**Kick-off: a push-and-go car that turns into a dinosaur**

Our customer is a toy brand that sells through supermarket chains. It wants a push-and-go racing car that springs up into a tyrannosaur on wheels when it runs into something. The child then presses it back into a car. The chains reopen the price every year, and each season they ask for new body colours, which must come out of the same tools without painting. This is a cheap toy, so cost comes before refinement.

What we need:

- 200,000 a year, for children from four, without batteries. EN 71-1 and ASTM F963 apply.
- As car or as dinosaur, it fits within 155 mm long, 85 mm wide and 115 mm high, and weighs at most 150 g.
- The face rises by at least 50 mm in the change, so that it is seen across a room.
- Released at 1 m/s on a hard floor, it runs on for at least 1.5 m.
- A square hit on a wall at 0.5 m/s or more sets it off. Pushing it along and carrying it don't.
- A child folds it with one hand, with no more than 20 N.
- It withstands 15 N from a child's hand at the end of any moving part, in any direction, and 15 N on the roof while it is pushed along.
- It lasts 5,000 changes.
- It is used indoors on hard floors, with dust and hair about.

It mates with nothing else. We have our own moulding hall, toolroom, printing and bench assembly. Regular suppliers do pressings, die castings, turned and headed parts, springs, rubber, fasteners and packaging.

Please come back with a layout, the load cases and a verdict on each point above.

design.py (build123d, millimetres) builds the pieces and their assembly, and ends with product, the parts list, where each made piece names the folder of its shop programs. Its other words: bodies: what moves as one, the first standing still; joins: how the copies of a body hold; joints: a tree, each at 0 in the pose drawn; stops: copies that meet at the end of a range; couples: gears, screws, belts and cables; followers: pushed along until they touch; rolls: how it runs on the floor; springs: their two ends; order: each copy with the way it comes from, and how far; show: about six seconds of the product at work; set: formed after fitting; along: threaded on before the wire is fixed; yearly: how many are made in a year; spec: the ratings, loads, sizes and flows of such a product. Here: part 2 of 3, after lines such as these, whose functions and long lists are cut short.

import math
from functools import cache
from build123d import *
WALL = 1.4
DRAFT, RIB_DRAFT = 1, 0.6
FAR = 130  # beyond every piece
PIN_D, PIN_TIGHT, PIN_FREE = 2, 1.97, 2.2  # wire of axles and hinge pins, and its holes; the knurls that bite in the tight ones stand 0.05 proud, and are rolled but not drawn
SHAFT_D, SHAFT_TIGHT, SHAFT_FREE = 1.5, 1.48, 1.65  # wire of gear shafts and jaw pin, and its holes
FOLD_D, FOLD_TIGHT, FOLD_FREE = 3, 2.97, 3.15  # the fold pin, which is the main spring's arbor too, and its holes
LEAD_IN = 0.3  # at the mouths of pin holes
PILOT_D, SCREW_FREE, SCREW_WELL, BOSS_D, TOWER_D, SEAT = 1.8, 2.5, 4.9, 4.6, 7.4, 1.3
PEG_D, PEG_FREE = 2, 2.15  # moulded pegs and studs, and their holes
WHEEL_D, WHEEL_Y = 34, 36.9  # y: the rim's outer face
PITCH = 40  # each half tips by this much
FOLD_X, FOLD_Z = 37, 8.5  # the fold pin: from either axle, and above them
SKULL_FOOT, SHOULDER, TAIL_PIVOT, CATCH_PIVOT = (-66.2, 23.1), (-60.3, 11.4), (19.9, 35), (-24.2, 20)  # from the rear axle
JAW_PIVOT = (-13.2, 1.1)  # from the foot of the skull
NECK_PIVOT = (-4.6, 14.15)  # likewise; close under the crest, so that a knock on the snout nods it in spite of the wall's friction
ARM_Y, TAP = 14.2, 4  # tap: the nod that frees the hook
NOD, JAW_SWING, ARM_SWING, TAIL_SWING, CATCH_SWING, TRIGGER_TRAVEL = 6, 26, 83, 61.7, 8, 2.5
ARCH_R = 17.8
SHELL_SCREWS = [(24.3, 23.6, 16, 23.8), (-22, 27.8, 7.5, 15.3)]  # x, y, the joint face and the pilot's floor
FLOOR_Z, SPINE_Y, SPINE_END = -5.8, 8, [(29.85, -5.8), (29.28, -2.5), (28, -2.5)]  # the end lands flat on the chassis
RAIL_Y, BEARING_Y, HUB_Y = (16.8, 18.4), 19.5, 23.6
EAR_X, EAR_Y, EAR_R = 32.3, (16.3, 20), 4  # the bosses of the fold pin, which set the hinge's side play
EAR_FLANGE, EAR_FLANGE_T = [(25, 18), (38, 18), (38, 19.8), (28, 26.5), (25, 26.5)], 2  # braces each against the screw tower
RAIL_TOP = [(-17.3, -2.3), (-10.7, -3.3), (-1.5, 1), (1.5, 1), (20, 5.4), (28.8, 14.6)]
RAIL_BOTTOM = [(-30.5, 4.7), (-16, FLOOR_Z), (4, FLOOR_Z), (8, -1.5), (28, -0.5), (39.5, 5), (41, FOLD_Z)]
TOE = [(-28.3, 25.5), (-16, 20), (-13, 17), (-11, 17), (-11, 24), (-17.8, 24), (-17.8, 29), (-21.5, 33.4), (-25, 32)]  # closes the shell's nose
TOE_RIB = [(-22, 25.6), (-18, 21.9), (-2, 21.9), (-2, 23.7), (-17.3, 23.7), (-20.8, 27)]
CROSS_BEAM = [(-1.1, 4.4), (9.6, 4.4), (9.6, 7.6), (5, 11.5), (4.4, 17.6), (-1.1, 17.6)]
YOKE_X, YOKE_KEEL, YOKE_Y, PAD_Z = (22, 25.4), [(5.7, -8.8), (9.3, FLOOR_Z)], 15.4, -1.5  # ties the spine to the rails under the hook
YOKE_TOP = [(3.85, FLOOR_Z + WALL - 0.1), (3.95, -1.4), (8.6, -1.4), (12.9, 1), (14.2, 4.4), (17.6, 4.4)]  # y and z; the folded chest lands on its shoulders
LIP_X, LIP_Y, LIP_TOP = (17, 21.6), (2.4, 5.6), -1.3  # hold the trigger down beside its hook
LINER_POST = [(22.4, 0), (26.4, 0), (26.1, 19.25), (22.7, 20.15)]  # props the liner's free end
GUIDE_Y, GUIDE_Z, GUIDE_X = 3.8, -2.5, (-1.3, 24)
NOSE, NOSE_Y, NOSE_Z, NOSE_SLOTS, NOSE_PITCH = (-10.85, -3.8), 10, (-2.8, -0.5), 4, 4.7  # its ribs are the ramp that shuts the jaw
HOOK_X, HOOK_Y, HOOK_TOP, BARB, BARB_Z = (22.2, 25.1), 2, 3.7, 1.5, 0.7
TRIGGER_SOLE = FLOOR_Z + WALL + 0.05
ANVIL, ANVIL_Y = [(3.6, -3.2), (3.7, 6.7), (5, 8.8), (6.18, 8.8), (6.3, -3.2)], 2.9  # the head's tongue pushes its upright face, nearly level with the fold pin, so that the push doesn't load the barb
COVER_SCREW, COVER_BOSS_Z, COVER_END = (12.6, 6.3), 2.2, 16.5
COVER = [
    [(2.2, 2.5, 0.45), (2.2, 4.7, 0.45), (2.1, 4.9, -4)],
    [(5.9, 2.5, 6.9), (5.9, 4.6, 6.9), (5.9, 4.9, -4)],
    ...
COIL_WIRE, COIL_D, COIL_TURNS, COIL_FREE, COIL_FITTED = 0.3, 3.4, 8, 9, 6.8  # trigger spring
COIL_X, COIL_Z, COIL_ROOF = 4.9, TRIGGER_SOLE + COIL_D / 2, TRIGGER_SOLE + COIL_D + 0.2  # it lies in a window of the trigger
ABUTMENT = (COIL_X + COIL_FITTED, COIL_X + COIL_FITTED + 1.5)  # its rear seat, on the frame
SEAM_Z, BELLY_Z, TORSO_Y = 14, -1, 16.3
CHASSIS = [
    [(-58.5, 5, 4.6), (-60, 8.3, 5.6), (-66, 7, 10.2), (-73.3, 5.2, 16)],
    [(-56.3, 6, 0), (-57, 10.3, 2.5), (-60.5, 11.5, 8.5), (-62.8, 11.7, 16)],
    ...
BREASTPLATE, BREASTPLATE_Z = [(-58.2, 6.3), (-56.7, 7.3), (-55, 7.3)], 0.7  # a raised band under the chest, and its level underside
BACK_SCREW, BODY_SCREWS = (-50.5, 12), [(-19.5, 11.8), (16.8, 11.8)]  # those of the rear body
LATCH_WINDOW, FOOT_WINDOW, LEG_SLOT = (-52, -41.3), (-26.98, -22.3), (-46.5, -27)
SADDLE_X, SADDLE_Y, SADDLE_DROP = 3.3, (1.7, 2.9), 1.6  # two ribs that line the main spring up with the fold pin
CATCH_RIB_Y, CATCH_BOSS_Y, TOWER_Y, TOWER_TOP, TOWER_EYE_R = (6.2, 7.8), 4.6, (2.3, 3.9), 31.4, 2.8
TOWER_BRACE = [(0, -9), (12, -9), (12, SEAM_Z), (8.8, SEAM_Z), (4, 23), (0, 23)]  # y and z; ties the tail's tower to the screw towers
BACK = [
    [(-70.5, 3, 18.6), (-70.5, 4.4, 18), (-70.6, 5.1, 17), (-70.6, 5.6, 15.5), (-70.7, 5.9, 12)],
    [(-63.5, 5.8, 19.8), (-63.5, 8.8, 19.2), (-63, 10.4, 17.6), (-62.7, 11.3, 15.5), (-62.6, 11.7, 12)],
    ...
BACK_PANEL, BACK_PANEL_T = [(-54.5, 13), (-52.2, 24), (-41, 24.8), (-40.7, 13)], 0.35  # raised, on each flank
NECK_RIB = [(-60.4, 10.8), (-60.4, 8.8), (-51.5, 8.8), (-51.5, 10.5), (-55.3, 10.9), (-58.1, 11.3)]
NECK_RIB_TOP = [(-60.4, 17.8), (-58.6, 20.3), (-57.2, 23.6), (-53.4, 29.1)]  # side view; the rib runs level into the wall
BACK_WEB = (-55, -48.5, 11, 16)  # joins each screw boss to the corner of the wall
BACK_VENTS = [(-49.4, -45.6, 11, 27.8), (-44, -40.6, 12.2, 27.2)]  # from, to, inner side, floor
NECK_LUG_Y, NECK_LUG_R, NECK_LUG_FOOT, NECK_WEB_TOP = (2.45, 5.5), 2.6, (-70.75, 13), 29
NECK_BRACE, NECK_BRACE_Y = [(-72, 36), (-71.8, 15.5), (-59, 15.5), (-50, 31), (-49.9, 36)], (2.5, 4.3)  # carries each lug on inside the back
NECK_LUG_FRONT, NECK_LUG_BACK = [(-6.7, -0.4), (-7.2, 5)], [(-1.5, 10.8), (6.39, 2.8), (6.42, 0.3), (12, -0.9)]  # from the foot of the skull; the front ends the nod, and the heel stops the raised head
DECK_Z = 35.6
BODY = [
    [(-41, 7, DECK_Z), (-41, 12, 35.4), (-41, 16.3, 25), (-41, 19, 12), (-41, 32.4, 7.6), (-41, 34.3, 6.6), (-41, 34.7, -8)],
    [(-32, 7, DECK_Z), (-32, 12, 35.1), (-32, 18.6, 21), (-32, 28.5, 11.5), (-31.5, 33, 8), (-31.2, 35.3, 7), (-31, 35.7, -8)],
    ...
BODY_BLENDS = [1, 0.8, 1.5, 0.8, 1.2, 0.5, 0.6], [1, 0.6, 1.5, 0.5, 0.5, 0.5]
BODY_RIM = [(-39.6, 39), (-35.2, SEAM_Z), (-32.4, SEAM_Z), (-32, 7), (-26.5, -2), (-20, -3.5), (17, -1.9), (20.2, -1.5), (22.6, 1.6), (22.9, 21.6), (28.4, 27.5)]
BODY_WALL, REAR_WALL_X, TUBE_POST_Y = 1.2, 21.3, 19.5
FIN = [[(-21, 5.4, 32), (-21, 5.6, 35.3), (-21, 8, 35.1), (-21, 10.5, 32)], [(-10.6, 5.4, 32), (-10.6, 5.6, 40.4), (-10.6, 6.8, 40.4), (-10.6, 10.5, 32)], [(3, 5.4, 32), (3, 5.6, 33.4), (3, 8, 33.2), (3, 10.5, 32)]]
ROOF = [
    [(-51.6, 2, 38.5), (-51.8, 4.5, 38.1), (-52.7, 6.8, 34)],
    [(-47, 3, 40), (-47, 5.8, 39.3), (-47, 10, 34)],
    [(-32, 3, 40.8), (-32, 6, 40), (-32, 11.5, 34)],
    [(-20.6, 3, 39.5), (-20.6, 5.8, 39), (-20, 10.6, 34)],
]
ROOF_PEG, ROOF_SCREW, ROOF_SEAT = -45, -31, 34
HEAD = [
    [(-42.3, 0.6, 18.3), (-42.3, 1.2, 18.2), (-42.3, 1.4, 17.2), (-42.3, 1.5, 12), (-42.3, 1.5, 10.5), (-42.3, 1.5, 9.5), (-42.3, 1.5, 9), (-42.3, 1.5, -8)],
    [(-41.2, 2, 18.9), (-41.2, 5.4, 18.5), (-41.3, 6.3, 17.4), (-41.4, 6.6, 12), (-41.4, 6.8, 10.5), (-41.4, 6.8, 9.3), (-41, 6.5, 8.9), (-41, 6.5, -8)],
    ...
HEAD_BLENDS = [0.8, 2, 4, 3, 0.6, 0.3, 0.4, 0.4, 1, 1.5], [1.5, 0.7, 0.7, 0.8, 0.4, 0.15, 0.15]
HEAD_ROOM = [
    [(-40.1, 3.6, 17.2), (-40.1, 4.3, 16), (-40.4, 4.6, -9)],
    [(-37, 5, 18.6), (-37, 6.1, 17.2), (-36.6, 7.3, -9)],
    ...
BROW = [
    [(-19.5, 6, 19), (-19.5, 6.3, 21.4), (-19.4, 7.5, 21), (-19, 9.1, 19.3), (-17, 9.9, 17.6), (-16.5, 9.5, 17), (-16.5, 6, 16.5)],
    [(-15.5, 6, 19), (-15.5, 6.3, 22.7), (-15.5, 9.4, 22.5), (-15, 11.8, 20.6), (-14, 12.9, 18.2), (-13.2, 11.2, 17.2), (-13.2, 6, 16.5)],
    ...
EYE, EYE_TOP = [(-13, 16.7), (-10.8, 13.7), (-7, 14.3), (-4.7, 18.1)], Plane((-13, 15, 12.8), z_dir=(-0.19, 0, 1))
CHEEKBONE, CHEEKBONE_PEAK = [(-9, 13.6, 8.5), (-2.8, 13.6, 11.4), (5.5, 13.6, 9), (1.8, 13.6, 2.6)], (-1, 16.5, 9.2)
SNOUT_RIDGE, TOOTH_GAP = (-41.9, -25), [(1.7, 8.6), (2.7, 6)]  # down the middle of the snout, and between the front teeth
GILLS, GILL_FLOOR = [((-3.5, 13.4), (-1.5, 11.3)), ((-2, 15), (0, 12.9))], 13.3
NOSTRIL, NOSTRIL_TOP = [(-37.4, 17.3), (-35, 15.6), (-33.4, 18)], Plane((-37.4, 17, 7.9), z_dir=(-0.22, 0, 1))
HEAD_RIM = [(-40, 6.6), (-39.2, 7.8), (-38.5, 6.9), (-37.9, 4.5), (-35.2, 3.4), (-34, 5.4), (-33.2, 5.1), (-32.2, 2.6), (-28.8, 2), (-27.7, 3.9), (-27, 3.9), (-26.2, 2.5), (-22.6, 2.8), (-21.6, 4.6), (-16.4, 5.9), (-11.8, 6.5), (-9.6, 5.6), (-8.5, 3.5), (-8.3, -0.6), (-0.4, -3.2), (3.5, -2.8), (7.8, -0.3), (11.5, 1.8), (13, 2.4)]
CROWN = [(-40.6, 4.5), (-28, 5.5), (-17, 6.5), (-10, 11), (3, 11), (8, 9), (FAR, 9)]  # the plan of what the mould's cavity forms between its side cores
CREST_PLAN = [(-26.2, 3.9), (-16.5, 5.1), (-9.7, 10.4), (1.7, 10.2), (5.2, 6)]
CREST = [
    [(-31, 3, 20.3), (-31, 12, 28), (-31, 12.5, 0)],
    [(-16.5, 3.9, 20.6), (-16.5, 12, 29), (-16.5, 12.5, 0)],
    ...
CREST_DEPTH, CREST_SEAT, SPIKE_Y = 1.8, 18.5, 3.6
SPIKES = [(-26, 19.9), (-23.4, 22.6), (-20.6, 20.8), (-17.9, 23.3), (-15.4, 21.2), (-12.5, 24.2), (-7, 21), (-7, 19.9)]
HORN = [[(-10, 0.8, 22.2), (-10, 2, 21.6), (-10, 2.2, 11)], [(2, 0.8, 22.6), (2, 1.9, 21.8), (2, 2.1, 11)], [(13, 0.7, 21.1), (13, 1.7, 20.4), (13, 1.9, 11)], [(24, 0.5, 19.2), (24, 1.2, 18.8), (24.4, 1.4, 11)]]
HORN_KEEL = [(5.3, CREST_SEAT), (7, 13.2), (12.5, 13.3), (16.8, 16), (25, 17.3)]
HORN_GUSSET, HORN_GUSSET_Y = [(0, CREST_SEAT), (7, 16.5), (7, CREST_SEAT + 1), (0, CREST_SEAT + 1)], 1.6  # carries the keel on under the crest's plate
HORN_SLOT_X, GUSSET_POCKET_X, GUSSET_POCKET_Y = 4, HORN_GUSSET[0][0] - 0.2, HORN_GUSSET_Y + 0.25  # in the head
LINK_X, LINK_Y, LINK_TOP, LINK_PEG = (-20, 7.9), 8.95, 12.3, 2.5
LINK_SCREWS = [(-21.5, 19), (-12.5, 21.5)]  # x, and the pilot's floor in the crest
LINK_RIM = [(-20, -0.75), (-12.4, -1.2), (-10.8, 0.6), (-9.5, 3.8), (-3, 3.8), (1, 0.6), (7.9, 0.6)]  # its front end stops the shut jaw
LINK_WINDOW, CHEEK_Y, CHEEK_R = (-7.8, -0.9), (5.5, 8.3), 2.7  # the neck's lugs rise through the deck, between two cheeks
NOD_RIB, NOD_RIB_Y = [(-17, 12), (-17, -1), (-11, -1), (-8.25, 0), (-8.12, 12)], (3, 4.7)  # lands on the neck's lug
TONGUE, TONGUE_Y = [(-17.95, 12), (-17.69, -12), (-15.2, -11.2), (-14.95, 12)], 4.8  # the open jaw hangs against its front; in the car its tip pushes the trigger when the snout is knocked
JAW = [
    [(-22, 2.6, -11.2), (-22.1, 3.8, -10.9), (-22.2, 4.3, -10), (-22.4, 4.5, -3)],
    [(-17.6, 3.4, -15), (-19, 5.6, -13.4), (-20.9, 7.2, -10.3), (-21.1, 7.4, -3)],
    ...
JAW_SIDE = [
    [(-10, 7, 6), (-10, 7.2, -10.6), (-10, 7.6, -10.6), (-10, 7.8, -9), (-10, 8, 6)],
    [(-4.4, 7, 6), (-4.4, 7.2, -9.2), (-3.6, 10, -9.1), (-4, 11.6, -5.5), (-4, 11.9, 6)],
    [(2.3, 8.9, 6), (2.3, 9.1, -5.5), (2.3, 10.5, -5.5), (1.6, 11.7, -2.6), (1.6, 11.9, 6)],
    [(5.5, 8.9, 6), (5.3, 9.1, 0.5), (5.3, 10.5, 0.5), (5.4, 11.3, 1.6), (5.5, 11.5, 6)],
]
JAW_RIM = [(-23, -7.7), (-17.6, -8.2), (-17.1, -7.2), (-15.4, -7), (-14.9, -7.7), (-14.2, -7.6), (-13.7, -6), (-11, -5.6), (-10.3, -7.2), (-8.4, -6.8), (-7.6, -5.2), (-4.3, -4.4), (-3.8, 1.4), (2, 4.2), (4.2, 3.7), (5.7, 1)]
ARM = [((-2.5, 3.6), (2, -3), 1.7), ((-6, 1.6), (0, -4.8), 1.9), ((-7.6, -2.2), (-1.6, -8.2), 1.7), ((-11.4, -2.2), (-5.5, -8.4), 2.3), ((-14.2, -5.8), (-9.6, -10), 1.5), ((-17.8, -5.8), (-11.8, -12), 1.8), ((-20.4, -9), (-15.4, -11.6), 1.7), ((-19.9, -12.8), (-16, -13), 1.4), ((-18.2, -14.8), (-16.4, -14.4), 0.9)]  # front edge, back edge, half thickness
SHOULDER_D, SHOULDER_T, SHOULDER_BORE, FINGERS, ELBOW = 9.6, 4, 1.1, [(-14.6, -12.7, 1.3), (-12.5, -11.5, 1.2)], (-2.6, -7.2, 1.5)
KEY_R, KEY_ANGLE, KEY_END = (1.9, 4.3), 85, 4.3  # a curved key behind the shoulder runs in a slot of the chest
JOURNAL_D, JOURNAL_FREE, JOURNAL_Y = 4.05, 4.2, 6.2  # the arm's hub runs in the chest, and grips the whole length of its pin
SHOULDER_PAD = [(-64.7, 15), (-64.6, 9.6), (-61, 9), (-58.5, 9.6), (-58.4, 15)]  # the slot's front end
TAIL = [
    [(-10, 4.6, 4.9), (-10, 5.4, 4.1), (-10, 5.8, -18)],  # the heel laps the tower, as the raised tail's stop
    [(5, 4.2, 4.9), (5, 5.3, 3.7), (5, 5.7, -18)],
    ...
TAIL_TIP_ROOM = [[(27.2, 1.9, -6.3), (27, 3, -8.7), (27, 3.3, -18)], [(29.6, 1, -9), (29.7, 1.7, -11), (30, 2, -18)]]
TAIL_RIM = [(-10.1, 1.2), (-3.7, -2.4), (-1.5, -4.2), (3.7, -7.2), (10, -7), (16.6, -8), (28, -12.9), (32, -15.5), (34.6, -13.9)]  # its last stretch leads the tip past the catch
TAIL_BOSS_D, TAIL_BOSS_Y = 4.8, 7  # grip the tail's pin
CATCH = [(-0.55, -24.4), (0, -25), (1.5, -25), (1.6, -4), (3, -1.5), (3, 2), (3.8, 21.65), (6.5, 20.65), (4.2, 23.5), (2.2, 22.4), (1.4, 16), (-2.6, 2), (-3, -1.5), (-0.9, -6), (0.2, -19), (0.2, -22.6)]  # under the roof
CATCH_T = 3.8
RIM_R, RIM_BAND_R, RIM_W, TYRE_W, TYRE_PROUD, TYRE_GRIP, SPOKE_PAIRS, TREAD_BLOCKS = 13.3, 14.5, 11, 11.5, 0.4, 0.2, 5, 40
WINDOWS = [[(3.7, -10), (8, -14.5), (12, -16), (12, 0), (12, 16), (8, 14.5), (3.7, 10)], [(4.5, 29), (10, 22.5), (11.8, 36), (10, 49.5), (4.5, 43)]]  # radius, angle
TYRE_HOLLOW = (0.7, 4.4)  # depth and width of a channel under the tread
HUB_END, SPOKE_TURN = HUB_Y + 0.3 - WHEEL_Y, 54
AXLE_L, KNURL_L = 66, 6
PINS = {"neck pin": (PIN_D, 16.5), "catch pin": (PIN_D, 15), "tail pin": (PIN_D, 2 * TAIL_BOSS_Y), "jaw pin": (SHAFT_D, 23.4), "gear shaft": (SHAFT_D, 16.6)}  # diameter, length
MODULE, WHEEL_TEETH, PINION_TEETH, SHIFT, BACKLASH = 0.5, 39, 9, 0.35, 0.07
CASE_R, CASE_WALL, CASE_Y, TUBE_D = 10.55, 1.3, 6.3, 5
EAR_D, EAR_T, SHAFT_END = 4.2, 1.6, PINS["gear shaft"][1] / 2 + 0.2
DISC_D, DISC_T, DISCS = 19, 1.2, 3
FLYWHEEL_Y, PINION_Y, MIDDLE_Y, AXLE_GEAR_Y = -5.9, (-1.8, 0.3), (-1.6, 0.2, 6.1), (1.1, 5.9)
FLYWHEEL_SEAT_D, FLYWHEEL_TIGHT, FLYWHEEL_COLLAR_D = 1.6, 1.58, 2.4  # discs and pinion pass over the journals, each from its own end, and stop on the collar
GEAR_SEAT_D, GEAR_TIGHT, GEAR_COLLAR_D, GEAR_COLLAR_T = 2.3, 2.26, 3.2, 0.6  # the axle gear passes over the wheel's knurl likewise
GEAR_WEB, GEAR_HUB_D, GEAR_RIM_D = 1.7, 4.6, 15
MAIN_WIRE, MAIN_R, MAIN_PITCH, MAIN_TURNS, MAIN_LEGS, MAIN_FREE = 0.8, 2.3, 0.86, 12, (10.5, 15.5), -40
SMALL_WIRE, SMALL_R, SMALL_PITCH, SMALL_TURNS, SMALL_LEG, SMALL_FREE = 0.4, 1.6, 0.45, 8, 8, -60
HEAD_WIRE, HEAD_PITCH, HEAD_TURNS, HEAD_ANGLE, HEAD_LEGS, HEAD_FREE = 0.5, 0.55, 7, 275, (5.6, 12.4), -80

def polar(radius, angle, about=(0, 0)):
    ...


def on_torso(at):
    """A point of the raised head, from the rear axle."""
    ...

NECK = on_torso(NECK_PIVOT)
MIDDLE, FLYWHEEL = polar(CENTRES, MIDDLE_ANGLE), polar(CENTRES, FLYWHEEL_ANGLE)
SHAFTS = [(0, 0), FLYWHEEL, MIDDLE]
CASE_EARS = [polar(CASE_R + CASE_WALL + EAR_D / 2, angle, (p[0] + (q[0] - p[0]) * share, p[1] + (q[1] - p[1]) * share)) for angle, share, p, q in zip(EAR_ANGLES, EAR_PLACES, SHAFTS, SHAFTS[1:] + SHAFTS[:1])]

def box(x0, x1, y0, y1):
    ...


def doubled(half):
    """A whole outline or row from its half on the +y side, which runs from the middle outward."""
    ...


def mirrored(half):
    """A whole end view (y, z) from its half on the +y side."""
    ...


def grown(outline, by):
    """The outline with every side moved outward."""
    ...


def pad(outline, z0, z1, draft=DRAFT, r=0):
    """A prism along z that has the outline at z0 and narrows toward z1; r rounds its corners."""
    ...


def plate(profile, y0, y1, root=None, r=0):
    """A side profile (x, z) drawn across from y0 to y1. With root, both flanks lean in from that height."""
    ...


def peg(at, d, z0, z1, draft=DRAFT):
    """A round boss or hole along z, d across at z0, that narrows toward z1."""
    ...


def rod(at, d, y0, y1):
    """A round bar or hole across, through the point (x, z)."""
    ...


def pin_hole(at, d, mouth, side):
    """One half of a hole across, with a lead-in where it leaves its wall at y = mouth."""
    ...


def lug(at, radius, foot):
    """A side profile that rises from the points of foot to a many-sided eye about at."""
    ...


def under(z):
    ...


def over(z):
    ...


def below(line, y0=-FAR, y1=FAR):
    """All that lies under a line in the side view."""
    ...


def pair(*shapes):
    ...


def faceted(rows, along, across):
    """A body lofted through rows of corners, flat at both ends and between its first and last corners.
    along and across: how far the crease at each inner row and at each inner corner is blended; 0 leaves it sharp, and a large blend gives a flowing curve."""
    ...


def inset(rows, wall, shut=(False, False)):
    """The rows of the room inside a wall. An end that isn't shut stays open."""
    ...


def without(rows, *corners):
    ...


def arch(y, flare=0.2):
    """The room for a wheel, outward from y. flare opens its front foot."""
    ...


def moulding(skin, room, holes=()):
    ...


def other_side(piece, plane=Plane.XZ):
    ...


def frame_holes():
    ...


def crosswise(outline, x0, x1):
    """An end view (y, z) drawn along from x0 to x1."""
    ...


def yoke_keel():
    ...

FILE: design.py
@cache
def frame_skin():
    with BuildPart() as skin:
        add(pair(plate([(-17.3, -9), (FOLD_X, -9), (FOLD_X - 0.3, FOLD_Z + EAR_R), *RAIL_TOP[::-1]], RAIL_Y[0] - 0.1, RAIL_Y[1] + 0.1, root=-9)))
        add(pair(plate([(EAR_X - 0.3, -9), (FOLD_X + EAR_R + 0.2, -9), *(polar(EAR_R, a, (FOLD_X, FOLD_Z)) for a in range(0, 91, 18)), (EAR_X, FOLD_Z + EAR_R)], *EAR_Y, root=-9)))
        add(pair(pad(EAR_FLANGE, PAD_Z - 1, FOLD_Z) & below([(x, z + EAR_FLANGE_T) for x, z in RAIL_BOTTOM])))
        add(pad(box(-3.5, 4, -RAIL_Y[0] - 0.5, RAIL_Y[0] + 0.5), FLOOR_Z - 1, FLOOR_Z + WALL))  # cross member
        add(plate([(-9, FLOOR_Z - 1), (30, FLOOR_Z - 1), *SPINE_END, (27.9, FLOOR_Z + WALL), (-9, FLOOR_Z + WALL)], -SPINE_Y, SPINE_Y, root=FLOOR_Z))
        add(pair(pad(box(*GUIDE_X, GUIDE_Y, GUIDE_Y + 1.2), FLOOR_Z + 1, GUIDE_Z), pad(box(LIP_X[0], YOKE_X[0] + 1, GUIDE_Y + 0.05, LIP_Y[1]), FLOOR_Z + 1, LIP_TOP - 0.05), pad(box(*LIP_X, LIP_Y[0], GUIDE_Y + 1), GUIDE_Z, LIP_TOP)))
        add([pad(box(*YOKE_X, -RAIL_Y[1], RAIL_Y[1]), FLOOR_Z, 5) & crosswise(mirrored([*YOKE_TOP, (YOKE_TOP[-1][0], -9)]), 0, FAR), yoke_keel()])
        add(pad(box(*ABUTMENT, 0.1 - COIL_D / 2, COIL_D / 2 - 0.1), FLOOR_Z + 1, COIL_Z + COIL_D / 2, RIB_DRAFT))
        add(pair(peg(COVER_SCREW, BOSS_D + 0.6, FLOOR_Z - 1, FLOOR_Z + WALL)))
        add(pair(pad(box(COVER_SCREW[0] - 2.5, COVER_SCREW[0] + 2.5, GUIDE_Y - 1, SPINE_Y), 0, FLOOR_Z + WALL)), mode=Mode.SUBTRACT)
        add(pair(pad(box(-2.5, 2.5, RAIL_Y[1] - 0.5, HUB_Y - 1), FLOOR_Z - 1, -1.4), pad(box(-2.8, 2.8, BEARING_Y, HUB_Y), FLOOR_Z - 1, 2.7)))  # axle bearings
        add(pair(pad(TOE, -9, 9).split(Plane((RAIL_BOTTOM[0][0], 0, RAIL_BOTTOM[0][1]), z_dir=(10.5, 0, 14.5)).offset(WALL), Keep.BOTTOM)))
        add(pair(pad(box(-14, -2, RAIL_Y[0] + 0.5, HUB_Y - 0.3), FLOOR_Z - 1, FLOOR_Z + WALL), pad(TOE_RIB, FLOOR_Z - 1, 2.5, RIB_DRAFT)))  # stiffen the toe
        add(pair(pad(CROSS_BEAM, FLOOR_Z - 1, GUIDE_Z)))
        add(pair(plate(LINER_POST, 29.6, 31.4, root=0)))
        add(pair(pad(box(19, 28, RAIL_Y[1] - 0.5, 35), PAD_Z - 2, PAD_Z + 2.4)))
        add(pair(*(peg((x, y), TOWER_D + 0.55, -5, z, 0.7) for x, y, z, _ in SHELL_SCREWS)))
        add(pair(rod((0, 0), 2 * (ARCH_R + 1.6), 25, 35) & plate([(11, -3), (21, -3), (21, 18), (11.3, 18)], 25.2, 34.8, root=-3)))  # wheel well
        add(plate([(-1.5, 4), (-1.4, -0.6), (-0.8, -1.3), (0.8, -1.3), (1.4, -0.6), (1.5, 4)], -BEARING_Y + 0.3, BEARING_Y - 0.3), mode=Mode.SUBTRACT)  # the axle passes the rails
    return skin.part


@cache
def frame_room():
    with BuildPart() as room:
        add([below(RAIL_BOTTOM, YOKE_Y, FAR), below(RAIL_BOTTOM, -FAR, -YOKE_Y), below(RAIL_BOTTOM[:2], -YOKE_Y, YOKE_Y)])
        add(pair(crosswise([YOKE_KEEL[1], (YOKE_Y + 0.2, -0.9), (YOKE_Y + 0.2, FLOOR_Z)], YOKE_X[0] - 0.5, YOKE_X[1] + 0.5)))
        add(yoke_keel(), mode=Mode.SUBTRACT)
        add(pair(pad(box(LIP_X[0] - 0.2, LIP_X[1] + 0.2, LIP_Y[0] - 0.2, GUIDE_Y + 0.2), FLOOR_Z - 1, GUIDE_Z)))  # windows that free the lips
        add(pair(rod((0, 0), 2 * (ARCH_R + 0.2), 24.5, FAR) & plate(box(6, 30, -9, 30), 24.5, FAR), plate([(6, -9), (ARCH_R + 0.4, -9), (ARCH_R + 0.17, 1), (6, 1)], 24.5, FAR)))
        add(pair(peg(COVER_SCREW, SCREW_FREE, -9, 0, 0)))
        for x, y, z, _ in SHELL_SCREWS:
            add(pair(peg((x, y), SCREW_WELL + 0.45, -5, z - SEAT, 0.55), peg((x, y), SCREW_FREE, 0, z + 1, 0)))
    return room.part


def make_front_frame():
    with BuildPart() as part:
        add(moulding(frame_skin(), frame_room(), sum(frame_holes(), [])))
    return part.part


def make_trigger():
    sole, bar = TRIGGER_SOLE, GUIDE_Z - 0.2
    hook = [(HOOK_X[0], bar - 0.5), (HOOK_X[1], bar - 0.5), (HOOK_X[1] - 0.15, HOOK_TOP), (HOOK_X[0] - 0.1, HOOK_TOP), (HOOK_X[0] - BARB + 0.02, BARB_Z + 0.3), (HOOK_X[0] - BARB, BARB_Z), (HOOK_X[0] + 0.05, BARB_Z)]
    with BuildPart() as part:
        add(pad(box(*NOSE, -NOSE_Y, NOSE_Y), sole, 0, r=0.6) & below([(NOSE[0], NOSE_Z[0]), (NOSE[1] - 0.8, NOSE_Z[1])]))
        with GridLocations(0, NOSE_PITCH, 1, NOSE_SLOTS):
            add(pad(box(NOSE[0] + 1.2, NOSE[1] - 1, -1.7, 1.7), 0, sole - 0.1, r=0.7), mode=Mode.SUBTRACT)
        add(pad(box(NOSE[1] - 0.5, HOOK_X[1], 0.2 - GUIDE_Y, GUIDE_Y - 0.2), sole, bar))
        add(plate(ANVIL, -ANVIL_Y, ANVIL_Y, root=ANVIL[0][1]))
        add(plate(hook, -FAR, FAR) & crosswise(mirrored([(HOOK_Y - 0.9, HOOK_TOP + 0.1), (HOOK_Y - 0.07, HOOK_TOP - 1.4), (HOOK_Y, bar - 1)]), 0, FAR))  # tapered, to find its window
        add(trigger_cores(), mode=Mode.SUBTRACT)
    return part.part


def trigger_cores():
    """The windows in the bar: the spring's, and the one through which the barb's holding face is moulded."""
    return [pad(box(COIL_X - 0.09, HOOK_X[0] - 1, -COIL_D / 2 - 0.22, COIL_D / 2 + 0.22), FLOOR_Z, COIL_ROOF), pad(box(HOOK_X[0] - BARB - 0.5, HOOK_X[0] + 0.2, -HOOK_Y - 0.3, HOOK_Y + 0.3), FLOOR_Z, BARB_Z)]


@cache
def cover_skin():
    with BuildPart() as skin:
        add(faceted([doubled(row) for row in COVER], [0.5, 0.8, 2.5], [0.4, 0.8, 0.8, 0.4]))
        add(pad(box(ANVIL[0][0] - 0.15, ANVIL[-1][0] + TRIGGER_TRAVEL + 0.3, -ANVIL_Y - 0.35, ANVIL_Y + 0.35), 7, GUIDE_Z - 1, RIB_DRAFT), mode=Mode.SUBTRACT)  # the anvil's slot; its front end is the trigger's stop
        add(pad(box(12, COVER_END, -GUIDE_Y - 1.1, GUIDE_Y + 1.1), GUIDE_Z - 1, GUIDE_Z + SEAT, r=0.8))
        add(pair(peg(COVER_SCREW, BOSS_D + 0.1, FLOOR_Z, COVER_BOSS_Z)))
    return skin.part


@cache
def cover_room():
    with BuildPart() as room:
        add(under(GUIDE_Z))
        add(pad(box(ANVIL[-1][0] + 1, ABUTMENT[1] + 0.25, -COIL_D / 2 - 0.3, COIL_D / 2 + 0.3), GUIDE_Z - 1, COIL_ROOF))  # roofs the spring
        add(plate([(10.2, -4), (13.3, -4), (13.2, 2.4), (11.3, 4.3), (10.3, 4.3)], -3.2, 3.2, root=-4))
        add(pair(peg(COVER_SCREW, BOSS_D - 0.1, GUIDE_Z + 1, FLOOR_Z + WALL, 0)), mode=Mode.SUBTRACT)
        add(pair(peg(COVER_SCREW, PILOT_D, FLOOR_Z, COVER_BOSS_Z - 1.2, 0)))
    return room.part


def make_latch_cover():
    return moulding(cover_skin(), cover_room())


# ---------------------------------------------------------------- chassis with chest, back, rear body, roof
def hollow(rows, along, across, shut=(False, False), wall=WALL):
    """The outer body and the room inside it, from half rows."""
    rows, across = [doubled(row) for row in rows], across[::-1] + across
    return faceted(rows, along, across), faceted(inset(rows, wall, shut), along, across)


@cache
def chassis_forms():
    return hollow(CHASSIS, [0.6, 0.5, 0.6, 1, 0.8, 3, 3], [0.6, 0.6, 0.8], (True, True))


def sector(about, radii, start, sweep):
    """A part of a ring, clockwise from the angle start."""
    with BuildSketch() as outline:
        with BuildLine():
            inner, outer = (ThreePointArc(*(polar(r, start - sweep * share, about) for share in (0, 0.5, 1))) for r in radii)
            Line(inner @ 0, outer @ 0)
            Line(inner @ 1, outer @ 1)
        make_face()
    return outline.sketch


def arm_slot(side):
    """The way of the arm's key; its ends are the arm's stops."""
    with BuildPart() as part:
        extrude(Plane.XZ * sector(SHOULDER, (KEY_R[0] - 0.25, KEY_R[1] + 0.4), 0.2, KEY_ANGLE + ARM_SWING + 0.4), amount=FAR / 2, dir=(0, side, 0))
        split(bisect_by=Plane((0, side * (ARM_Y - KEY_END - 0.3), 0), z_dir=(0, side, 0)))
    return part.part.solid()


def shoulder_arch(play):
    """The arm's bearing, which rises above the seam into a notch of the back."""
    r = JOURNAL_FREE / 2 + WALL + play
    return plate(lug(SHOULDER, r, [(SHOULDER[0] - r - 0.1, 0), (SHOULDER[0] + r + 0.1, 0)]), JOURNAL_Y + 0.05 - play, 13, root=0)


def chassis_holes():
    holes = ((-FOLD_X, FOLD_Z), FOLD_FREE, TORSO_Y - 0.1), (TAIL_PIVOT, PIN_FREE, TOWER_Y[1]), (CATCH_PIVOT, PIN_TIGHT, CATCH_RIB_Y[1] - 0.2)
    return [[*(pin_hole(*hole, side) for hole in holes), rod(SHOULDER, JOURNAL_FREE, 0, side * FAR / 2), arm_slot(side)] for side in (1, -1)]


@cache
def chassis_skin():
    screws = [BACK_SCREW, *BODY_SCREWS]
    with BuildPart() as skin:
        add([chassis_forms()[0], pad(doubled(BREASTPLATE), 6, BREASTPLATE_Z) & Pos(0, 0, -0.9) * chassis_forms()[0]])
        add(pad(box(-32, 23.66, -9, 9), SEAM_Z + 1, 45, 0))  # stock for the ribs that stand above the rim
        add(pair(peg(BACK_SCREW, TOWER_D + 0.4, SEAM_Z - 1, YOKE_TOP[-1][1]), plate(SHOULDER_PAD, 6, 11.65, root=SHOULDER_PAD[0][1])))
        add(pair(*(peg(at, SCREW_WELL + 0.5, -14, SEAM_Z - SEAT, 0.55) for at in screws)), mode=Mode.SUBTRACT)
    return skin.part


@cache
def chassis_room():
    screws, leg = [BACK_SCREW, *BODY_SCREWS], SMALL_R + SMALL_WIRE / 2
    (cx, cz), (tx, tz) = CATCH_PIVOT, TAIL_PIVOT
    saddle = [(-FOLD_X - SADDLE_X, BELLY_Z), (-FOLD_X + SADDLE_X, BELLY_Z), (-FOLD_X + SADDLE_X - 0.15, FOLD_Z - SADDLE_DROP), (-FOLD_X - SADDLE_X + 0.15, FOLD_Z - SADDLE_DROP)]
    with BuildPart() as room:
        add([chassis_forms()[1], over(SEAM_Z)])
        add(pair(*(peg(at, TOWER_D + 0.9, -14, SEAM_Z) for at in screws)), mode=Mode.SUBTRACT)
        add(pair(plate(lug(CATCH_PIVOT, 2.7, [(cx - 3.2, -3), (cx + 3.2, -3)]), *CATCH_RIB_Y, root=-3)), mode=Mode.SUBTRACT)
        add(plate(lug(CATCH_PIVOT, 2.2, [(cx - 2.4, -3), (cx + 2.4, -3)]), -CATCH_RIB_Y[0] - 0.8, 0.25 - CATCH_BOSS_Y, root=-3), mode=Mode.SUBTRACT)  # the boss that grips the catch pin's knurl
        add(pair(plate(saddle, *SADDLE_Y, root=BELLY_Z).cut(rod((-FOLD_X, FOLD_Z), 2 * MAIN_R + MAIN_WIRE + 0.2, -FAR, FAR))), mode=Mode.SUBTRACT)
        add(pair(pad(box(cx - 0.2, cx + 2.6, CATCH_RIB_Y[0] + 0.6, BODY_SCREWS[0][1]), -3, SEAM_Z, RIB_DRAFT)), mode=Mode.SUBTRACT)  # ties those ribs to the screw towers
        add(pad(box(cx + leg - 0.15, cx + leg + 1.3, 2.6, CATCH_RIB_Y[0] + 0.5), -3, cz - 5, RIB_DRAFT), mode=Mode.SUBTRACT)  # takes the catch spring's leg
        add(pair(plate(lug(TAIL_PIVOT, TOWER_EYE_R, [(tx - 3.2, -8), (tx + 3.4, -8)]), TOWER_Y[0] - 0.4, TOWER_Y[1] + 0.4, root=-8)), mode=Mode.SUBTRACT)
        add(pad(box(tx + leg + 0.03, tx + 3.55, -TOWER_Y[1] + 0.5, TOWER_Y[1] - 0.5), TOWER_TOP, -3, -RIB_DRAFT), mode=Mode.SUBTRACT)  # the tail's stop
        add(pair(pad(box(tx - 2.9, tx - 1.3, TOWER_Y[0] + 0.5, BODY_SCREWS[1][1]), -8, 26, RIB_DRAFT) & crosswise(TOWER_BRACE, 0, FAR)), mode=Mode.SUBTRACT)
        add([pad(box(x - 0.7, x + 0.7, -5, 5), -14, z - EAR_D / 2 - 0.05) for x, z in (CASE_EARS[0], CASE_EARS[2])], mode=Mode.SUBTRACT)  # the gearbox rests on one each side of the axle, and so can't turn either way
        add(pair(pad(box(SHOULDER[0] - 6, SHOULDER[0] + 6.2, ARM_Y - KEY_END - 1.6, 13), 0, SEAM_Z, RIB_DRAFT), shoulder_arch(0)), mode=Mode.SUBTRACT)  # the shoulders' bearings
        add(pair(pad(box(-9, 6, CASE_Y + CASE_WALL + 0.1, CASE_Y + CASE_WALL + 1.4), -14, -5)), mode=Mode.SUBTRACT)
        add(pair(*(peg(at, SCREW_FREE, SEAM_Z - SEAT - 0.5, SEAM_Z + 1, 0) for at in screws)))
        add([rod((0, 0), TUBE_D + 0.1, -FAR, FAR), plate([(-TUBE_D / 2 - 0.05, 0), (TUBE_D / 2 + 0.05, 0), (TUBE_D / 2 + 0.4, SEAM_Z + 1), (-TUBE_D / 2 - 0.4, SEAM_Z + 1)], -FAR, FAR)])
        add([pad(box(*span, y - half, y + half), 2, BELLY_Z - 2) for span, y, half in ((LATCH_WINDOW, 0, HOOK_Y + 0.7), (FOOT_WINDOW, 0, CATCH_T / 2 + 0.3), (LEG_SLOT, 5.4, 0.9))])
    return room.part


def make_chassis():
    return moulding(chassis_skin(), chassis_room(), sum(chassis_holes(), []))


def screw_boss(at, top):
    return peg(at, BOSS_D + 2 * (top - SEAM_Z) * math.tan(math.radians(RIB_DRAFT)), top, SEAM_Z - 1, RIB_DRAFT)


def back_holes():
    return [pin_hole(NECK, PIN_FREE, NECK_LUG_Y[1] - 0.2, side) for side in (1, -1)]


def neck_lug(*rest):
    """A lug's side view from its foot, up its front and on through the rest."""
    front = [NECK_LUG_FOOT, *map(on_torso, NECK_LUG_FRONT), *(polar(NECK_LUG_R, a, NECK) for a in (180 + PITCH, 180))]
    return plate([*front, *rest, (rest[-1][0], NECK_LUG_FOOT[1])], *NECK_LUG_Y, root=NECK_LUG_FOOT[1])


@cache
def back_skin():
    form = faceted([doubled(row) for row in BACK], [1.5, 1, 0.5, 0.8], [0.6, 0.6, 0.6, 0.6] * 2)
    web = (REAR.inverse() * HEAD_SPRING * Pos(coil_path(*HEAD_COIL)[2] @ 1)).position.X + 0.33 * HEAD_WIRE
    with BuildPart() as skin:
        add(form)
        add(pair(plate(BACK_PANEL, 11, 20) & Pos(0, BACK_PANEL_T, 0) * form, pad(NECK_RIB, 15, 33, RIB_DRAFT) & below(NECK_RIB_TOP) & Pos(0, 0, 1.4) * form))
        add(pair(neck_lug(*(polar(NECK_LUG_R, a, NECK) for a in (150, 120, 90, 60)), *map(on_torso, NECK_LUG_BACK))))
        add(pad(box(web, web + WALL + 0.1, -NECK_LUG_Y[0] - 1, NECK_LUG_Y[0] + 1), 18, NECK_WEB_TOP, RIB_DRAFT))  # ties the lugs, and takes the head spring's leg
        add(pair(*(pad(box(x0, x1, y, 20), 40, z, 2, 0.4) for x0, x1, y, z in BACK_VENTS)), mode=Mode.SUBTRACT)
    return skin.part


@cache
def back_room():
    rows = [doubled(row) for row in without(BACK, 3)]
    rows[-1] = [(x + 2, y, z) for x, y, z in rows[-1]]
    with BuildPart() as room:
        add(faceted(inset(rows, WALL, (True, False)), [1.5, 1, 0.5, 0.8], [0.6, 0.6, 0.6] * 2))
        add(pair(screw_boss(BACK_SCREW, 34), pad(box(*BACK_WEB), 34, SEAM_Z - 1, RIB_DRAFT), *(pad(box(x0 - WALL, x1 + WALL, y - 1.3, 20), 40, z - 1.2, 2) for x0, x1, y, z in BACK_VENTS)), mode=Mode.SUBTRACT)
        add(pair(plate(NECK_BRACE, *NECK_BRACE_Y, root=NECK_BRACE[0][1])), mode=Mode.SUBTRACT)
        add(pair(neck_lug((NECK[0] - NECK_LUG_R - 0.4, NECK[1] - 1))))  # under the lugs' overhang
        add(pair(peg(BACK_SCREW, PILOT_D + 0.1, SEAM_Z - 1, 22, RIB_DRAFT), shoulder_arch(0.15)))
        add([peg((ROOF_PEG, 0), PEG_FREE, 30, DECK_Z + 1, 0), under(SEAM_Z)])
    return room.part


def make_back():
    return moulding(back_skin(), back_room(), back_holes())


@cache
def body_forms():
    return hollow(BODY, *BODY_BLENDS, (False, True), BODY_WALL)


@cache
def body_skin():
    with BuildPart() as skin:
        add(body_forms()[0])
        add(pair(faceted(FIN, [0.5], [0.4, 0.4])))
        add([pad(box(9, 40, -6.4, 6.4), 45, 10), pad(box(-24.6, -17, -2.4, 2.4), 45, 30), peg((ROOF_SCREW, 0), BOSS_D + 0.3, DECK_Z + 1, ROOF_SEAT)], mode=Mode.SUBTRACT)  # ways for the tail, its catch and the roof's boss
    return skin.part


@cache
def body_room():
    with BuildPart() as room:
        add(body_forms()[1])
        add(pair(*(screw_boss(at, 40) for at in BODY_SCREWS)), mode=Mode.SUBTRACT)
        add(plate([(REAR_WALL_X - 0.5, 40), (REAR_WALL_X, -8), (REAR_WALL_X + BODY_WALL, -8), (REAR_WALL_X + BODY_WALL + 0.6, 40)], -40, 40), mode=Mode.SUBTRACT)
        add([pad(box(x - 0.8, x + 0.8, -5, 5), 40, z + 0.1, RIB_DRAFT) for x, z in ((FLYWHEEL[0], FLYWHEEL[1] + CASE_R + CASE_WALL + 0.1), (CASE_EARS[1][0], CASE_EARS[1][1] + EAR_D / 2))], mode=Mode.SUBTRACT)  # hold the gearbox down
        add(pair(pad(box(-2.4, 2.4, TUBE_POST_Y - 0.9, TUBE_POST_Y + 0.9), 36, TUBE_D / 2 + 0.03, RIB_DRAFT), pad(box(-0.9, 0.9, TUBE_POST_Y - 2.1, TUBE_POST_Y + 2.1), 36, TUBE_D / 2 + 0.03, RIB_DRAFT)), mode=Mode.SUBTRACT)  # take the wheels' load off the axle tubes
        add(pair(*(peg(at, PILOT_D + 0.1, SEAM_Z - 1, 28.5, RIB_DRAFT) for at in BODY_SCREWS)))
        add(peg((ROOF_SCREW, 0), TOWER_D, DECK_Z, ROOF_SEAT - SEAT), mode=Mode.SUBTRACT)
        add([peg((ROOF_SCREW, 0), SCREW_FREE, 30, DECK_Z + 1, 0), pad(box(-34, 30, -TORSO_Y - 0.7, TORSO_Y + 0.7), -10, SEAM_Z), below(BODY_RIM)])
        add(pair(*arch(22)))
    return room.part


def make_rear_body():
    return moulding(body_skin(), body_room())


@cache
def roof_forms():
    return hollow(ROOF, [2, 7], [3, 0.8], (True, True))


@cache
def roof_skin():
    with BuildPart() as skin:
        add(roof_forms()[0])
        add(pad(box(-50, -25, -3, 3), DECK_Z + 0.5, 30, 0))  # stock for the peg
        add(pad(box(-24.2, -10, -2.5, 2.5), 45, 30), mode=Mode.SUBTRACT)
    return skin.part


@cache
def roof_room():
    with BuildPart() as room:
        add([roof_forms()[1], under(DECK_Z)])
        add([peg((ROOF_PEG, 0), 3, 41, DECK_Z), peg((ROOF_PEG, 0), PEG_D, DECK_Z + 1, DECK_Z - 2.5, 0), peg((ROOF_SCREW, 0), BOSS_D + 0.2, 41, ROOF_SEAT)], mode=Mode.SUBTRACT)
        add(peg((ROOF_SCREW, 0), PILOT_D + 0.05, ROOF_SEAT - 1, ROOF_SEAT + 5.4, RIB_DRAFT))
    return room.part


def make_back_plate():
    return moulding(roof_skin(), roof_room())


# ---------------------------------------------------------------- tail and its catch
def tail_holes():
    return [pin_hole((0, 0), PIN_TIGHT, TAIL_BOSS_Y, side) for side in (1, -1)]

def tail_slides():
    """The side cores, each of which forms a boss, its hole and the wall under it."""
    r = TAIL_BOSS_D / 2 + 1
    steel = pair(plate(lug((0, 0), r, [(-r - 0.2, -9), (r + 0.2, -9)]), 5, FAR / 2))
    return [[hole, block - tail_skin()] for hole, block in zip(tail_holes(), steel)]


@cache
def tail_skin():
    with BuildPart() as skin:
        add(faceted([doubled(row) for row in TAIL], [3, 0.4, 0.4, 0.2, 0.2, 0.4, 0.3], [0.4, 0.4] * 2))
        add(rod((0, 0), TAIL_BOSS_D, -TAIL_BOSS_Y, TAIL_BOSS_Y))
    return skin.part


@cache
def tail_room():
    rows = inset([doubled(row) for row in (*TAIL[:2], *TAIL[3:5])], 1.25) + [doubled(row) for row in TAIL_TIP_ROOM]
    rows[0] = [(x - 1, y, z) for x, y, z in rows[0]]
    with BuildPart() as room:
        add(faceted(rows, [3, 0.4, 3, 0.4], [0.4, 0.4] * 2))
        add([pad(box(5, 7.5, -4.8, 4.8), 5, SMALL_R + SMALL_WIRE / 2), pad(box(10.1, 11.6, -4.3, 4.3), 5, -4), peg((26.8, 0), 2.8, -2, -10.5)], mode=Mode.SUBTRACT)  # spring seat, cross rib, boss in the tip
        add(below(TAIL_RIM))
    return room.part


def make_tail():
    return moulding(tail_skin(), tail_room(), tail_holes())


def make_tail_catch():
    with BuildPart() as part:
        add([pad(CATCH, 0, side * CATCH_T / 2, r=0.2) for side in (1, -1)])
        add(peg((0, 0), 4.6, 0, CATCH_BOSS_Y - 0.2))  # spacing hub
        add(pad(box(SMALL_R + SMALL_WIRE / 2 - 0.05, 3.1, 5, 8), 0, 0.3 - CATCH_RIB_Y[0]))  # takes the spring's leg
        add(peg((0, 0), PIN_FREE, -9, 9, 0), mode=Mode.SUBTRACT)
    return part.part


# ---------------------------------------------------------------- head, crest, jaw and arms
def stroke(a, b, width):
    side = (Vector(*b) - Vector(*a)).cross(Vector(0, 0, 1)).normalized() * (width / 2)
    return [tuple(Vector(*p) + side * way)[:2] for p, way in ((a, 1), (b, 1), (b, -1), (a, -1))]


@cache
def head_skin():
    along, across = HEAD_BLENDS
    form = faceted([doubled(row) for row in HEAD], along, across[::-1] + across)
    with BuildPart() as skin:
        add([form, pad(box(*SNOUT_RIDGE, -0.5, 0.5), 17, 24) & Pos(0, 0, 0.25) * form])
        add(pair(Solid.make_loft([Wire.make_polygon(CHEEKBONE), Vertex(*CHEEKBONE_PEAK)], ruled=True)))
        add(pair(faceted(BROW, [1, 0.6, 0.6], [0, 0.5, 0.4, 0.4, 0])))
        add(pair(*(Plane.XZ * pad(outline, top.origin.Z - 1.2, 17, 3, 0.3).split(top, Keep.BOTTOM) for outline, top in ((EYE, EYE_TOP), (grown(NOSTRIL, 0.2), NOSTRIL_TOP)))))
        add(pair(*(Plane.XZ * pad(stroke(a, b, 1.1), 15.5, GILL_FLOOR, 2, 0.3) for a, b in GILLS)), mode=Mode.SUBTRACT)
        add([pad(grown(doubled(CREST_PLAN), 0.25), 28, CREST_SEAT), pad(box(HORN_SLOT_X, 18, -2.45, 2.45), 24, HORN_KEEL[1][1] - 0.2)], mode=Mode.SUBTRACT)  # the crest's bed
        add(pad(box(GUSSET_POCKET_X, HORN_SLOT_X + 1, -GUSSET_POCKET_Y, GUSSET_POCKET_Y), CREST_SEAT + 1, CREST_SEAT - WALL), mode=Mode.SUBTRACT)
    return skin.part


@cache
def head_room():
    with BuildPart() as room:
        add(faceted([doubled(row) for row in HEAD_ROOM], [1.5, 4, 3, 2, 2, 2, 1], [1, 0.8, 0.8, 1]))
        add(pad(grown(doubled(CREST_PLAN), WALL + 0.3), 28, CREST_SEAT - WALL), mode=Mode.SUBTRACT)
        add(pad(box(GUSSET_POCKET_X - WALL, HORN_SLOT_X + 0.5, -GUSSET_POCKET_Y - WALL, GUSSET_POCKET_Y + WALL), CREST_SEAT, CREST_SEAT - 2 * WALL), mode=Mode.SUBTRACT)  # the floor of the gusset's pocket
        add([*(peg((x, 0), TOWER_D + 0.2, CREST_SEAT, LINK_TOP) for x, _ in LINK_SCREWS), peg((LINK_PEG, 0), 3.6, CREST_SEAT, LINK_TOP)], mode=Mode.SUBTRACT)
        add(peg((LINK_PEG, 0), PEG_D, LINK_TOP + 1, LINK_TOP - 2, 0), mode=Mode.SUBTRACT)
        add([*(peg((x, 0), BOSS_D + 0.4, LINK_TOP - 1, CREST_SEAT + 0.5, RIB_DRAFT) for x, _ in LINK_SCREWS), below(HEAD_RIM), crosswise(mirrored(TOOTH_GAP), -FAR, HEAD_RIM[1][0])])
    return room.part


def head_crown():
    return pad(doubled(CROWN), -FAR, FAR, 0)


def make_head():
    return moulding(head_skin(), head_room())


@cache
def crest_form():
    return faceted([doubled(row) for row in CREST], [0, 0, 0], [0, 0] * 2)


@cache
def crest_skin():
    with BuildPart() as skin:
        add(pad(doubled(CREST_PLAN), 11, 30, 0) & crest_form())
        add(plate(SPIKES, -SPIKE_Y, SPIKE_Y, root=SPIKES[0][1]))
        add(faceted([doubled(row) for row in HORN], [5, 5], [0.4, 0.3] * 2))
    return skin.part


@cache
def crest_room():
    with BuildPart() as room:
        add(Pos(0, 0, -CREST_DEPTH) * crest_form() & pad(box(-FAR, HORN_KEEL[0][0] + 0.2, -FAR, FAR), -FAR, FAR, 0))
        add(plate(box(-FAR, 6, -FAR, 30), -2.8, 2.8), mode=Mode.SUBTRACT)  # the sole
        add([below(HORN_KEEL), pad(box(-18.6, -15.4, -1.9, 1.9), CREST_SEAT - 1, CREST_SEAT + 1.3, r=0.5), pad(box(-9.6, -7.4, -1.9, 1.9), CREST_SEAT - 1, CREST_SEAT + 1.3, r=0.5)])
        add(plate(HORN_GUSSET, -HORN_GUSSET_Y, HORN_GUSSET_Y, root=HORN_GUSSET[-1][1]), mode=Mode.SUBTRACT)
        for x, floor in LINK_SCREWS:
            add(peg((x, 0), BOSS_D + 0.1, CREST_SEAT + 1, LINK_TOP + 0.1, RIB_DRAFT), mode=Mode.SUBTRACT)
            add(peg((x, 0), PILOT_D + 0.05, LINK_TOP - 1, floor, RIB_DRAFT))
    return room.part


def make_crest():
    return moulding(crest_skin(), crest_room())


def link_holes():
    return [[pin_hole(NECK_PIVOT, PIN_TIGHT, CHEEK_Y[1], side), pin_hole(JAW_PIVOT, SHAFT_FREE, LINK_Y - 0.1, side)] for side in (1, -1)]


@cache
def link_skin():
    with BuildPart() as skin:
        add(pad(box(*LINK_X, -LINK_Y, LINK_Y), -6, LINK_TOP, RIB_DRAFT))
        add(pad(box(LINK_SCREWS[0][0] - 3.4, LINK_X[0] + 1, -4.6, 4.6), LINK_TOP - 6, LINK_TOP))
        add(pair(plate(lug(NECK_PIVOT, CHEEK_R, [(NECK_PIVOT[0] + way * (CHEEK_R + 1), LINK_TOP - 0.5) for way in (-1, 1)]), CHEEK_Y[0] - 0.5, CHEEK_Y[1], root=LINK_TOP - 0.5)))
        add(pad(box(*LINK_WINDOW, -CHEEK_Y[0], CHEEK_Y[0]), CREST_SEAT - 1, LINK_TOP - SEAT - 0.2, RIB_DRAFT), mode=Mode.SUBTRACT)
        add(pad(box(LINK_X[0] + 1, JAW_PIVOT[0], -TONGUE_Y, TONGUE_Y), TONGUE[1][1] - 1, 0, 0))  # stock for the tongue
    return skin.part


@cache
def link_room():
    front, deck, inside = TONGUE[0][0], LINK_TOP - SEAT, LINK_Y - WALL
    with BuildPart() as room:
        add(pad(box(-30, LINK_X[1] - WALL, -inside, inside), -6, deck, RIB_DRAFT))
        add(pad(box(front + 0.05, front + 1.5, -LINK_Y, LINK_Y), deck + 1, -7, RIB_DRAFT), mode=Mode.SUBTRACT)  # the front wall
        add(below(LINK_RIM))
        add([plate(TONGUE, -TONGUE_Y, TONGUE_Y, root=LINK_TOP), *pair(plate(NOD_RIB, *NOD_RIB_Y, root=NOD_RIB[0][1]))], mode=Mode.SUBTRACT)
        add(pair(pad(box(LINK_SCREWS[0][0] - 3.1, front + 0.5, 2.9, 4.3), deck + 1, deck - 3.6)), mode=Mode.SUBTRACT)  # ribs under the front screw
        add([*(peg((x, 0), SCREW_FREE, deck - 1, LINK_TOP + 1, 0) for x, _ in LINK_SCREWS), peg((LINK_PEG, 0), PEG_FREE, deck - 1, LINK_TOP + 1, 0)])
    return room.part


def make_head_link():
    return moulding(link_skin(), link_room(), sum(link_holes(), []))


def jaw_holes():
    return [pin_hole((0, 0), SHAFT_TIGHT, PINS["jaw pin"][1] / 2 + 0.15, side) for side in (1, -1)]


@cache
def jaw_forms():
    return hollow(JAW, [0.8, 1, 0.5], [1.2, 0.6, 0.4], (True, True))


@cache
def jaw_skin():
    with BuildPart() as skin:
        add(jaw_forms()[0])
        add(pair(faceted(JAW_SIDE, [2.5, 2], [0, 0.5, 0.5])))
        add(pad(doubled([(-4.2, 7), (-3, 9.4), (8, 9.4)]), -12, -4, RIB_DRAFT), mode=Mode.SUBTRACT)  # clears the chest in the nod
    return skin.part


@cache
def jaw_room():
    with BuildPart() as room:
        add(jaw_forms()[1])
        add(plate([(-FAR, FAR), (-FAR, JAW_RIM[0][1]), *JAW_RIM, (FAR, JAW_RIM[-1][1]), (FAR, FAR)], -FAR, FAR))
        add(pad(box(-4.9, 8, -9.2, 9.2), 7, -4.9, RIB_DRAFT))  # between the side arms
    return room.part


def make_jaw():
    return moulding(jaw_skin(), jaw_room(), jaw_holes())


def shoulder_bore():
    mouth = JOURNAL_Y - ARM_Y
    return peg((0, 0), PIN_TIGHT, mouth, SHOULDER_BORE, 0).fuse(peg((0, 0), PIN_TIGHT + 2 * LEAD_IN, mouth, mouth + LEAD_IN + 0.1, 45))


@cache
def make_left_arm():
    across = lambda a, b, h: [(a[0] + (b[0] - a[0]) * s, a[1] + (b[1] - a[1]) * s, h * t) for s, t in ((0, 0), (0.04, 0.6), (0.3, 1), (0.7, 1), (0.96, 0.6), (1, 0))]
    with BuildPart() as part:
        add(faceted([across(*row) for row in ARM], [3] * (len(ARM) - 2), [3] * 4))
        mirror(about=Plane.XY)
        with BuildSketch(Plane.XZ) as disc:
            Polygon((0, -SHOULDER_T / 2), (SHOULDER_D / 2 - 0.1, -SHOULDER_T / 2), (SHOULDER_D / 2, 0), (SHOULDER_D / 2 - 0.1, SHOULDER_T / 2 + 0.2), (0, SHOULDER_T / 2 + 0.2), align=None)
            fillet(disc.vertices().group_by(Axis.X)[1], 0.7)
        revolve(axis=Axis.Z)
        for x, y, r in (*FINGERS, ELBOW):
            with Locations((x, y)):
                Sphere(r)
        add(peg((0, 0), 2 * KEY_R[1] + 0.2, -1, -SHOULDER_T / 2 - 0.4, 0))
        extrude(Pos(0, 0, -SHOULDER_T / 2) * sector((0, 0), KEY_R, -PITCH, KEY_ANGLE), amount=KEY_END - SHOULDER_T / 2, dir=(0, 0, -1))
        add(peg((0, 0), JOURNAL_D, -SHOULDER_T / 2, JOURNAL_Y - ARM_Y, 0.5))
        add(shoulder_bore(), mode=Mode.SUBTRACT)
    return part.part


def arm_parting():
    """The core's side: the inner half of the arm, and the pin that forms the shoulder's bore."""
    return under(0.03).fuse(shoulder_bore())


def make_right_arm():
    return other_side(make_left_arm(), Plane.XY)


# ---------------------------------------------------------------- wheels
def make_rim():
    bore = AXLE_L / 2 - WHEEL_Y
    with BuildPart() as part:
        with BuildSketch(Plane.XZ):
            Polygon((0, -1.3), (1.5, -1.3), (1.7, -2.3), (2.3, -2.3), (2.4, -1.9), (3.8, -1.8), (8, -0.6), (12.1, -0.1), (12.3, 0.1), (RIM_R - 0.2, 0.1), (RIM_R, -1.6), (RIM_BAND_R - 0.1, -1.7), (RIM_BAND_R, 2 - RIM_W), (RIM_R, 1.9 - RIM_W), (RIM_R - 0.1, -RIM_W), (12.2, -RIM_W), (12, -1.8), (8, -2.3), (2.6, -3.7), (2.3, HUB_END), (1.25, HUB_END), (PIN_TIGHT / 2, HUB_END + 0.5), (PIN_TIGHT / 2, bore), (0, bore), align=None)
        revolve(axis=Axis.Z)
        with BuildSketch(Plane.XY.offset(1)) as windows:
            with PolarLocations(0, SPOKE_PAIRS):
                for window in WINDOWS:
                    Polygon(*(polar(*corner) for corner in window), align=None)
            fillet(windows.vertices(), 0.2)
        extrude(amount=-5, mode=Mode.SUBTRACT)
        with PolarLocations(3.05, SPOKE_PAIRS, 180 / SPOKE_PAIRS):
            add(peg((0, 0), 1, 0, -2.4, 0), mode=Mode.SUBTRACT)
    return part.part


def rim_parting():
    """The core's side of the parting: it follows the middle of the dish, and steps down to the foot of the band."""
    with BuildPart() as part:
        with BuildSketch(Plane.XZ):
            Polygon((0, -FAR), (FAR, -FAR), (FAR, 2 - RIM_W), (12.8, 2 - RIM_W), (12.5, -1), (8, -1.5), (2.5, -3), (0, -3), align=None)
        revolve(axis=Axis.Z)
    return part.part


def make_tyre():
    r, out, far = WHEEL_D / 2, TYRE_PROUD, TYRE_PROUD - TYRE_W
    lip, bed = RIM_R - TYRE_GRIP, RIM_BAND_R - TYRE_GRIP  # stretched over the rim
    with BuildPart() as part:
        with BuildSketch(Plane.XZ) as section:
            Polygon((lip, -1.6), (lip, out - 0.5), (lip + 0.5, out), (r, out), (r, far), (lip, far), (lip, 1.9 - RIM_W), (bed, 2 - RIM_W), (bed - 0.1, -1.7), align=None)
            fillet(section.vertices().group_by(Axis.X)[-1], 1.3)
            with Locations((r, (out + far) / 2)), GridLocations(0, 2.2, 1, 2):
                Rectangle(0.7, 0.6, mode=Mode.SUBTRACT)
            with Locations((bed, (out + far) / 2)):
                RectangleRounded(2 * TYRE_HOLLOW[0], TYRE_HOLLOW[1], TYRE_HOLLOW[0] - 0.1, mode=Mode.SUBTRACT)
        revolve(axis=Axis.Z)
        for z, way in ((out, -1), (far, 1)):
            sipe = [(-0.25, z - way), (0.25, z - way), (0.25, z + 2 * way), (1.25, z + 3.9 * way), (0.7, z + 3.9 * way), (-0.25, z + 2.1 * way)]
            with PolarLocations(0, TREAD_BLOCKS):
                add(Plane.YZ * pad(sipe, r - 0.4, r + 1, 0), mode=Mode.SUBTRACT)
    return part.part


# ---------------------------------------------------------------- flywheel gearbox (z along the shafts, toward the left)
def teeth(count, shift):
    """The outline of an involute spur gear at 20 degrees, a tooth on +x. Each gap ends in a round."""
    pitch, involute = MODULE * count / 2, lambda a: math.tan(a) - a
    base, tip, root = pitch * math.cos(math.radians(20)), pitch + MODULE * (0.95 + shift), pitch - MODULE * (1.25 - shift)
    half = (MODULE * (math.pi / 2 + 2 * shift * math.tan(math.radians(20))) - BACKLASH) / (2 * pitch) + involute(math.radians(20))
    foot = max(root, base - 0.1)
    flank = [(r, math.degrees(half - involute(math.acos(min(base / r, 1))))) for r in (foot, (foot + tip) / 2, tip)]
    with BuildSketch() as outline:
        with BuildLine():
            for k in range(count):
                a, step = 360 * k / count, 360 / count
                ThreePointArc(*(polar(r, a - h) for r, h in flank))
                Line(polar(tip, a - flank[2][1]), polar(tip, a + flank[2][1]))
                ThreePointArc(*(polar(r, a + h) for r, h in flank[::-1]))
                ThreePointArc(polar(foot, a + flank[0][1]), polar(root - 0.06, a + step / 2), polar(foot, a + step - flank[0][1]))
        make_face()
    return outline.sketch


def gear_hollow():
    """The ring that is cored out behind the axle gear's web."""
    far = AXLE_GEAR_Y[0] - CASE_Y
    return peg((0, 0), GEAR_RIM_D, far, -GEAR_WEB) - peg((0, 0), GEAR_HUB_D, -1, far - 1)


def make_axle_gear():
    with BuildPart() as part:
        extrude(teeth(WHEEL_TEETH, -SHIFT), amount=AXLE_GEAR_Y[1] - AXLE_GEAR_Y[0], dir=(0, 0, -1))
        add(peg((0, 0), GEAR_HUB_D + 0.2, -1, AXLE_GEAR_Y[0] - CASE_Y + 0.3, 0))
        add([gear_hollow(), peg((0, 0), GEAR_TIGHT, -9, 9, 0)], mode=Mode.SUBTRACT)
    return part.part


def make_compound_gear():
    with BuildPart() as part:
        extrude(teeth(WHEEL_TEETH, -SHIFT), amount=MIDDLE_Y[1] - MIDDLE_Y[0], dir=(0, 0, 1))
        extrude(teeth(PINION_TEETH, SHIFT), amount=MIDDLE_Y[2] - MIDDLE_Y[1], dir=(0, 0, -1))
        add(peg((0, 0), SHAFT_D + 0.1, -9, 9, 0), mode=Mode.SUBTRACT)
    return part.part


def make_pinion():
    with BuildPart() as part:
        extrude(teeth(PINION_TEETH, SHIFT), amount=PINION_Y[1] - PINION_Y[0], dir=(0, 0, -1))
        add(peg((0, 0), FLYWHEEL_TIGHT, -9, 9, 0), mode=Mode.SUBTRACT)
    return part.part


def make_flywheel_disc():
    with BuildPart() as part:
        with BuildSketch():
            Circle(DISC_D / 2)
            Circle(FLYWHEEL_TIGHT / 2, mode=Mode.SUBTRACT)
        extrude(amount=-DISC_T)
    return part.part


def case_outline(radius, z0, z1):
    corners = grown(SHAFTS, radius)
    return pad(corners, z0, z1, r=radius - 0.3)
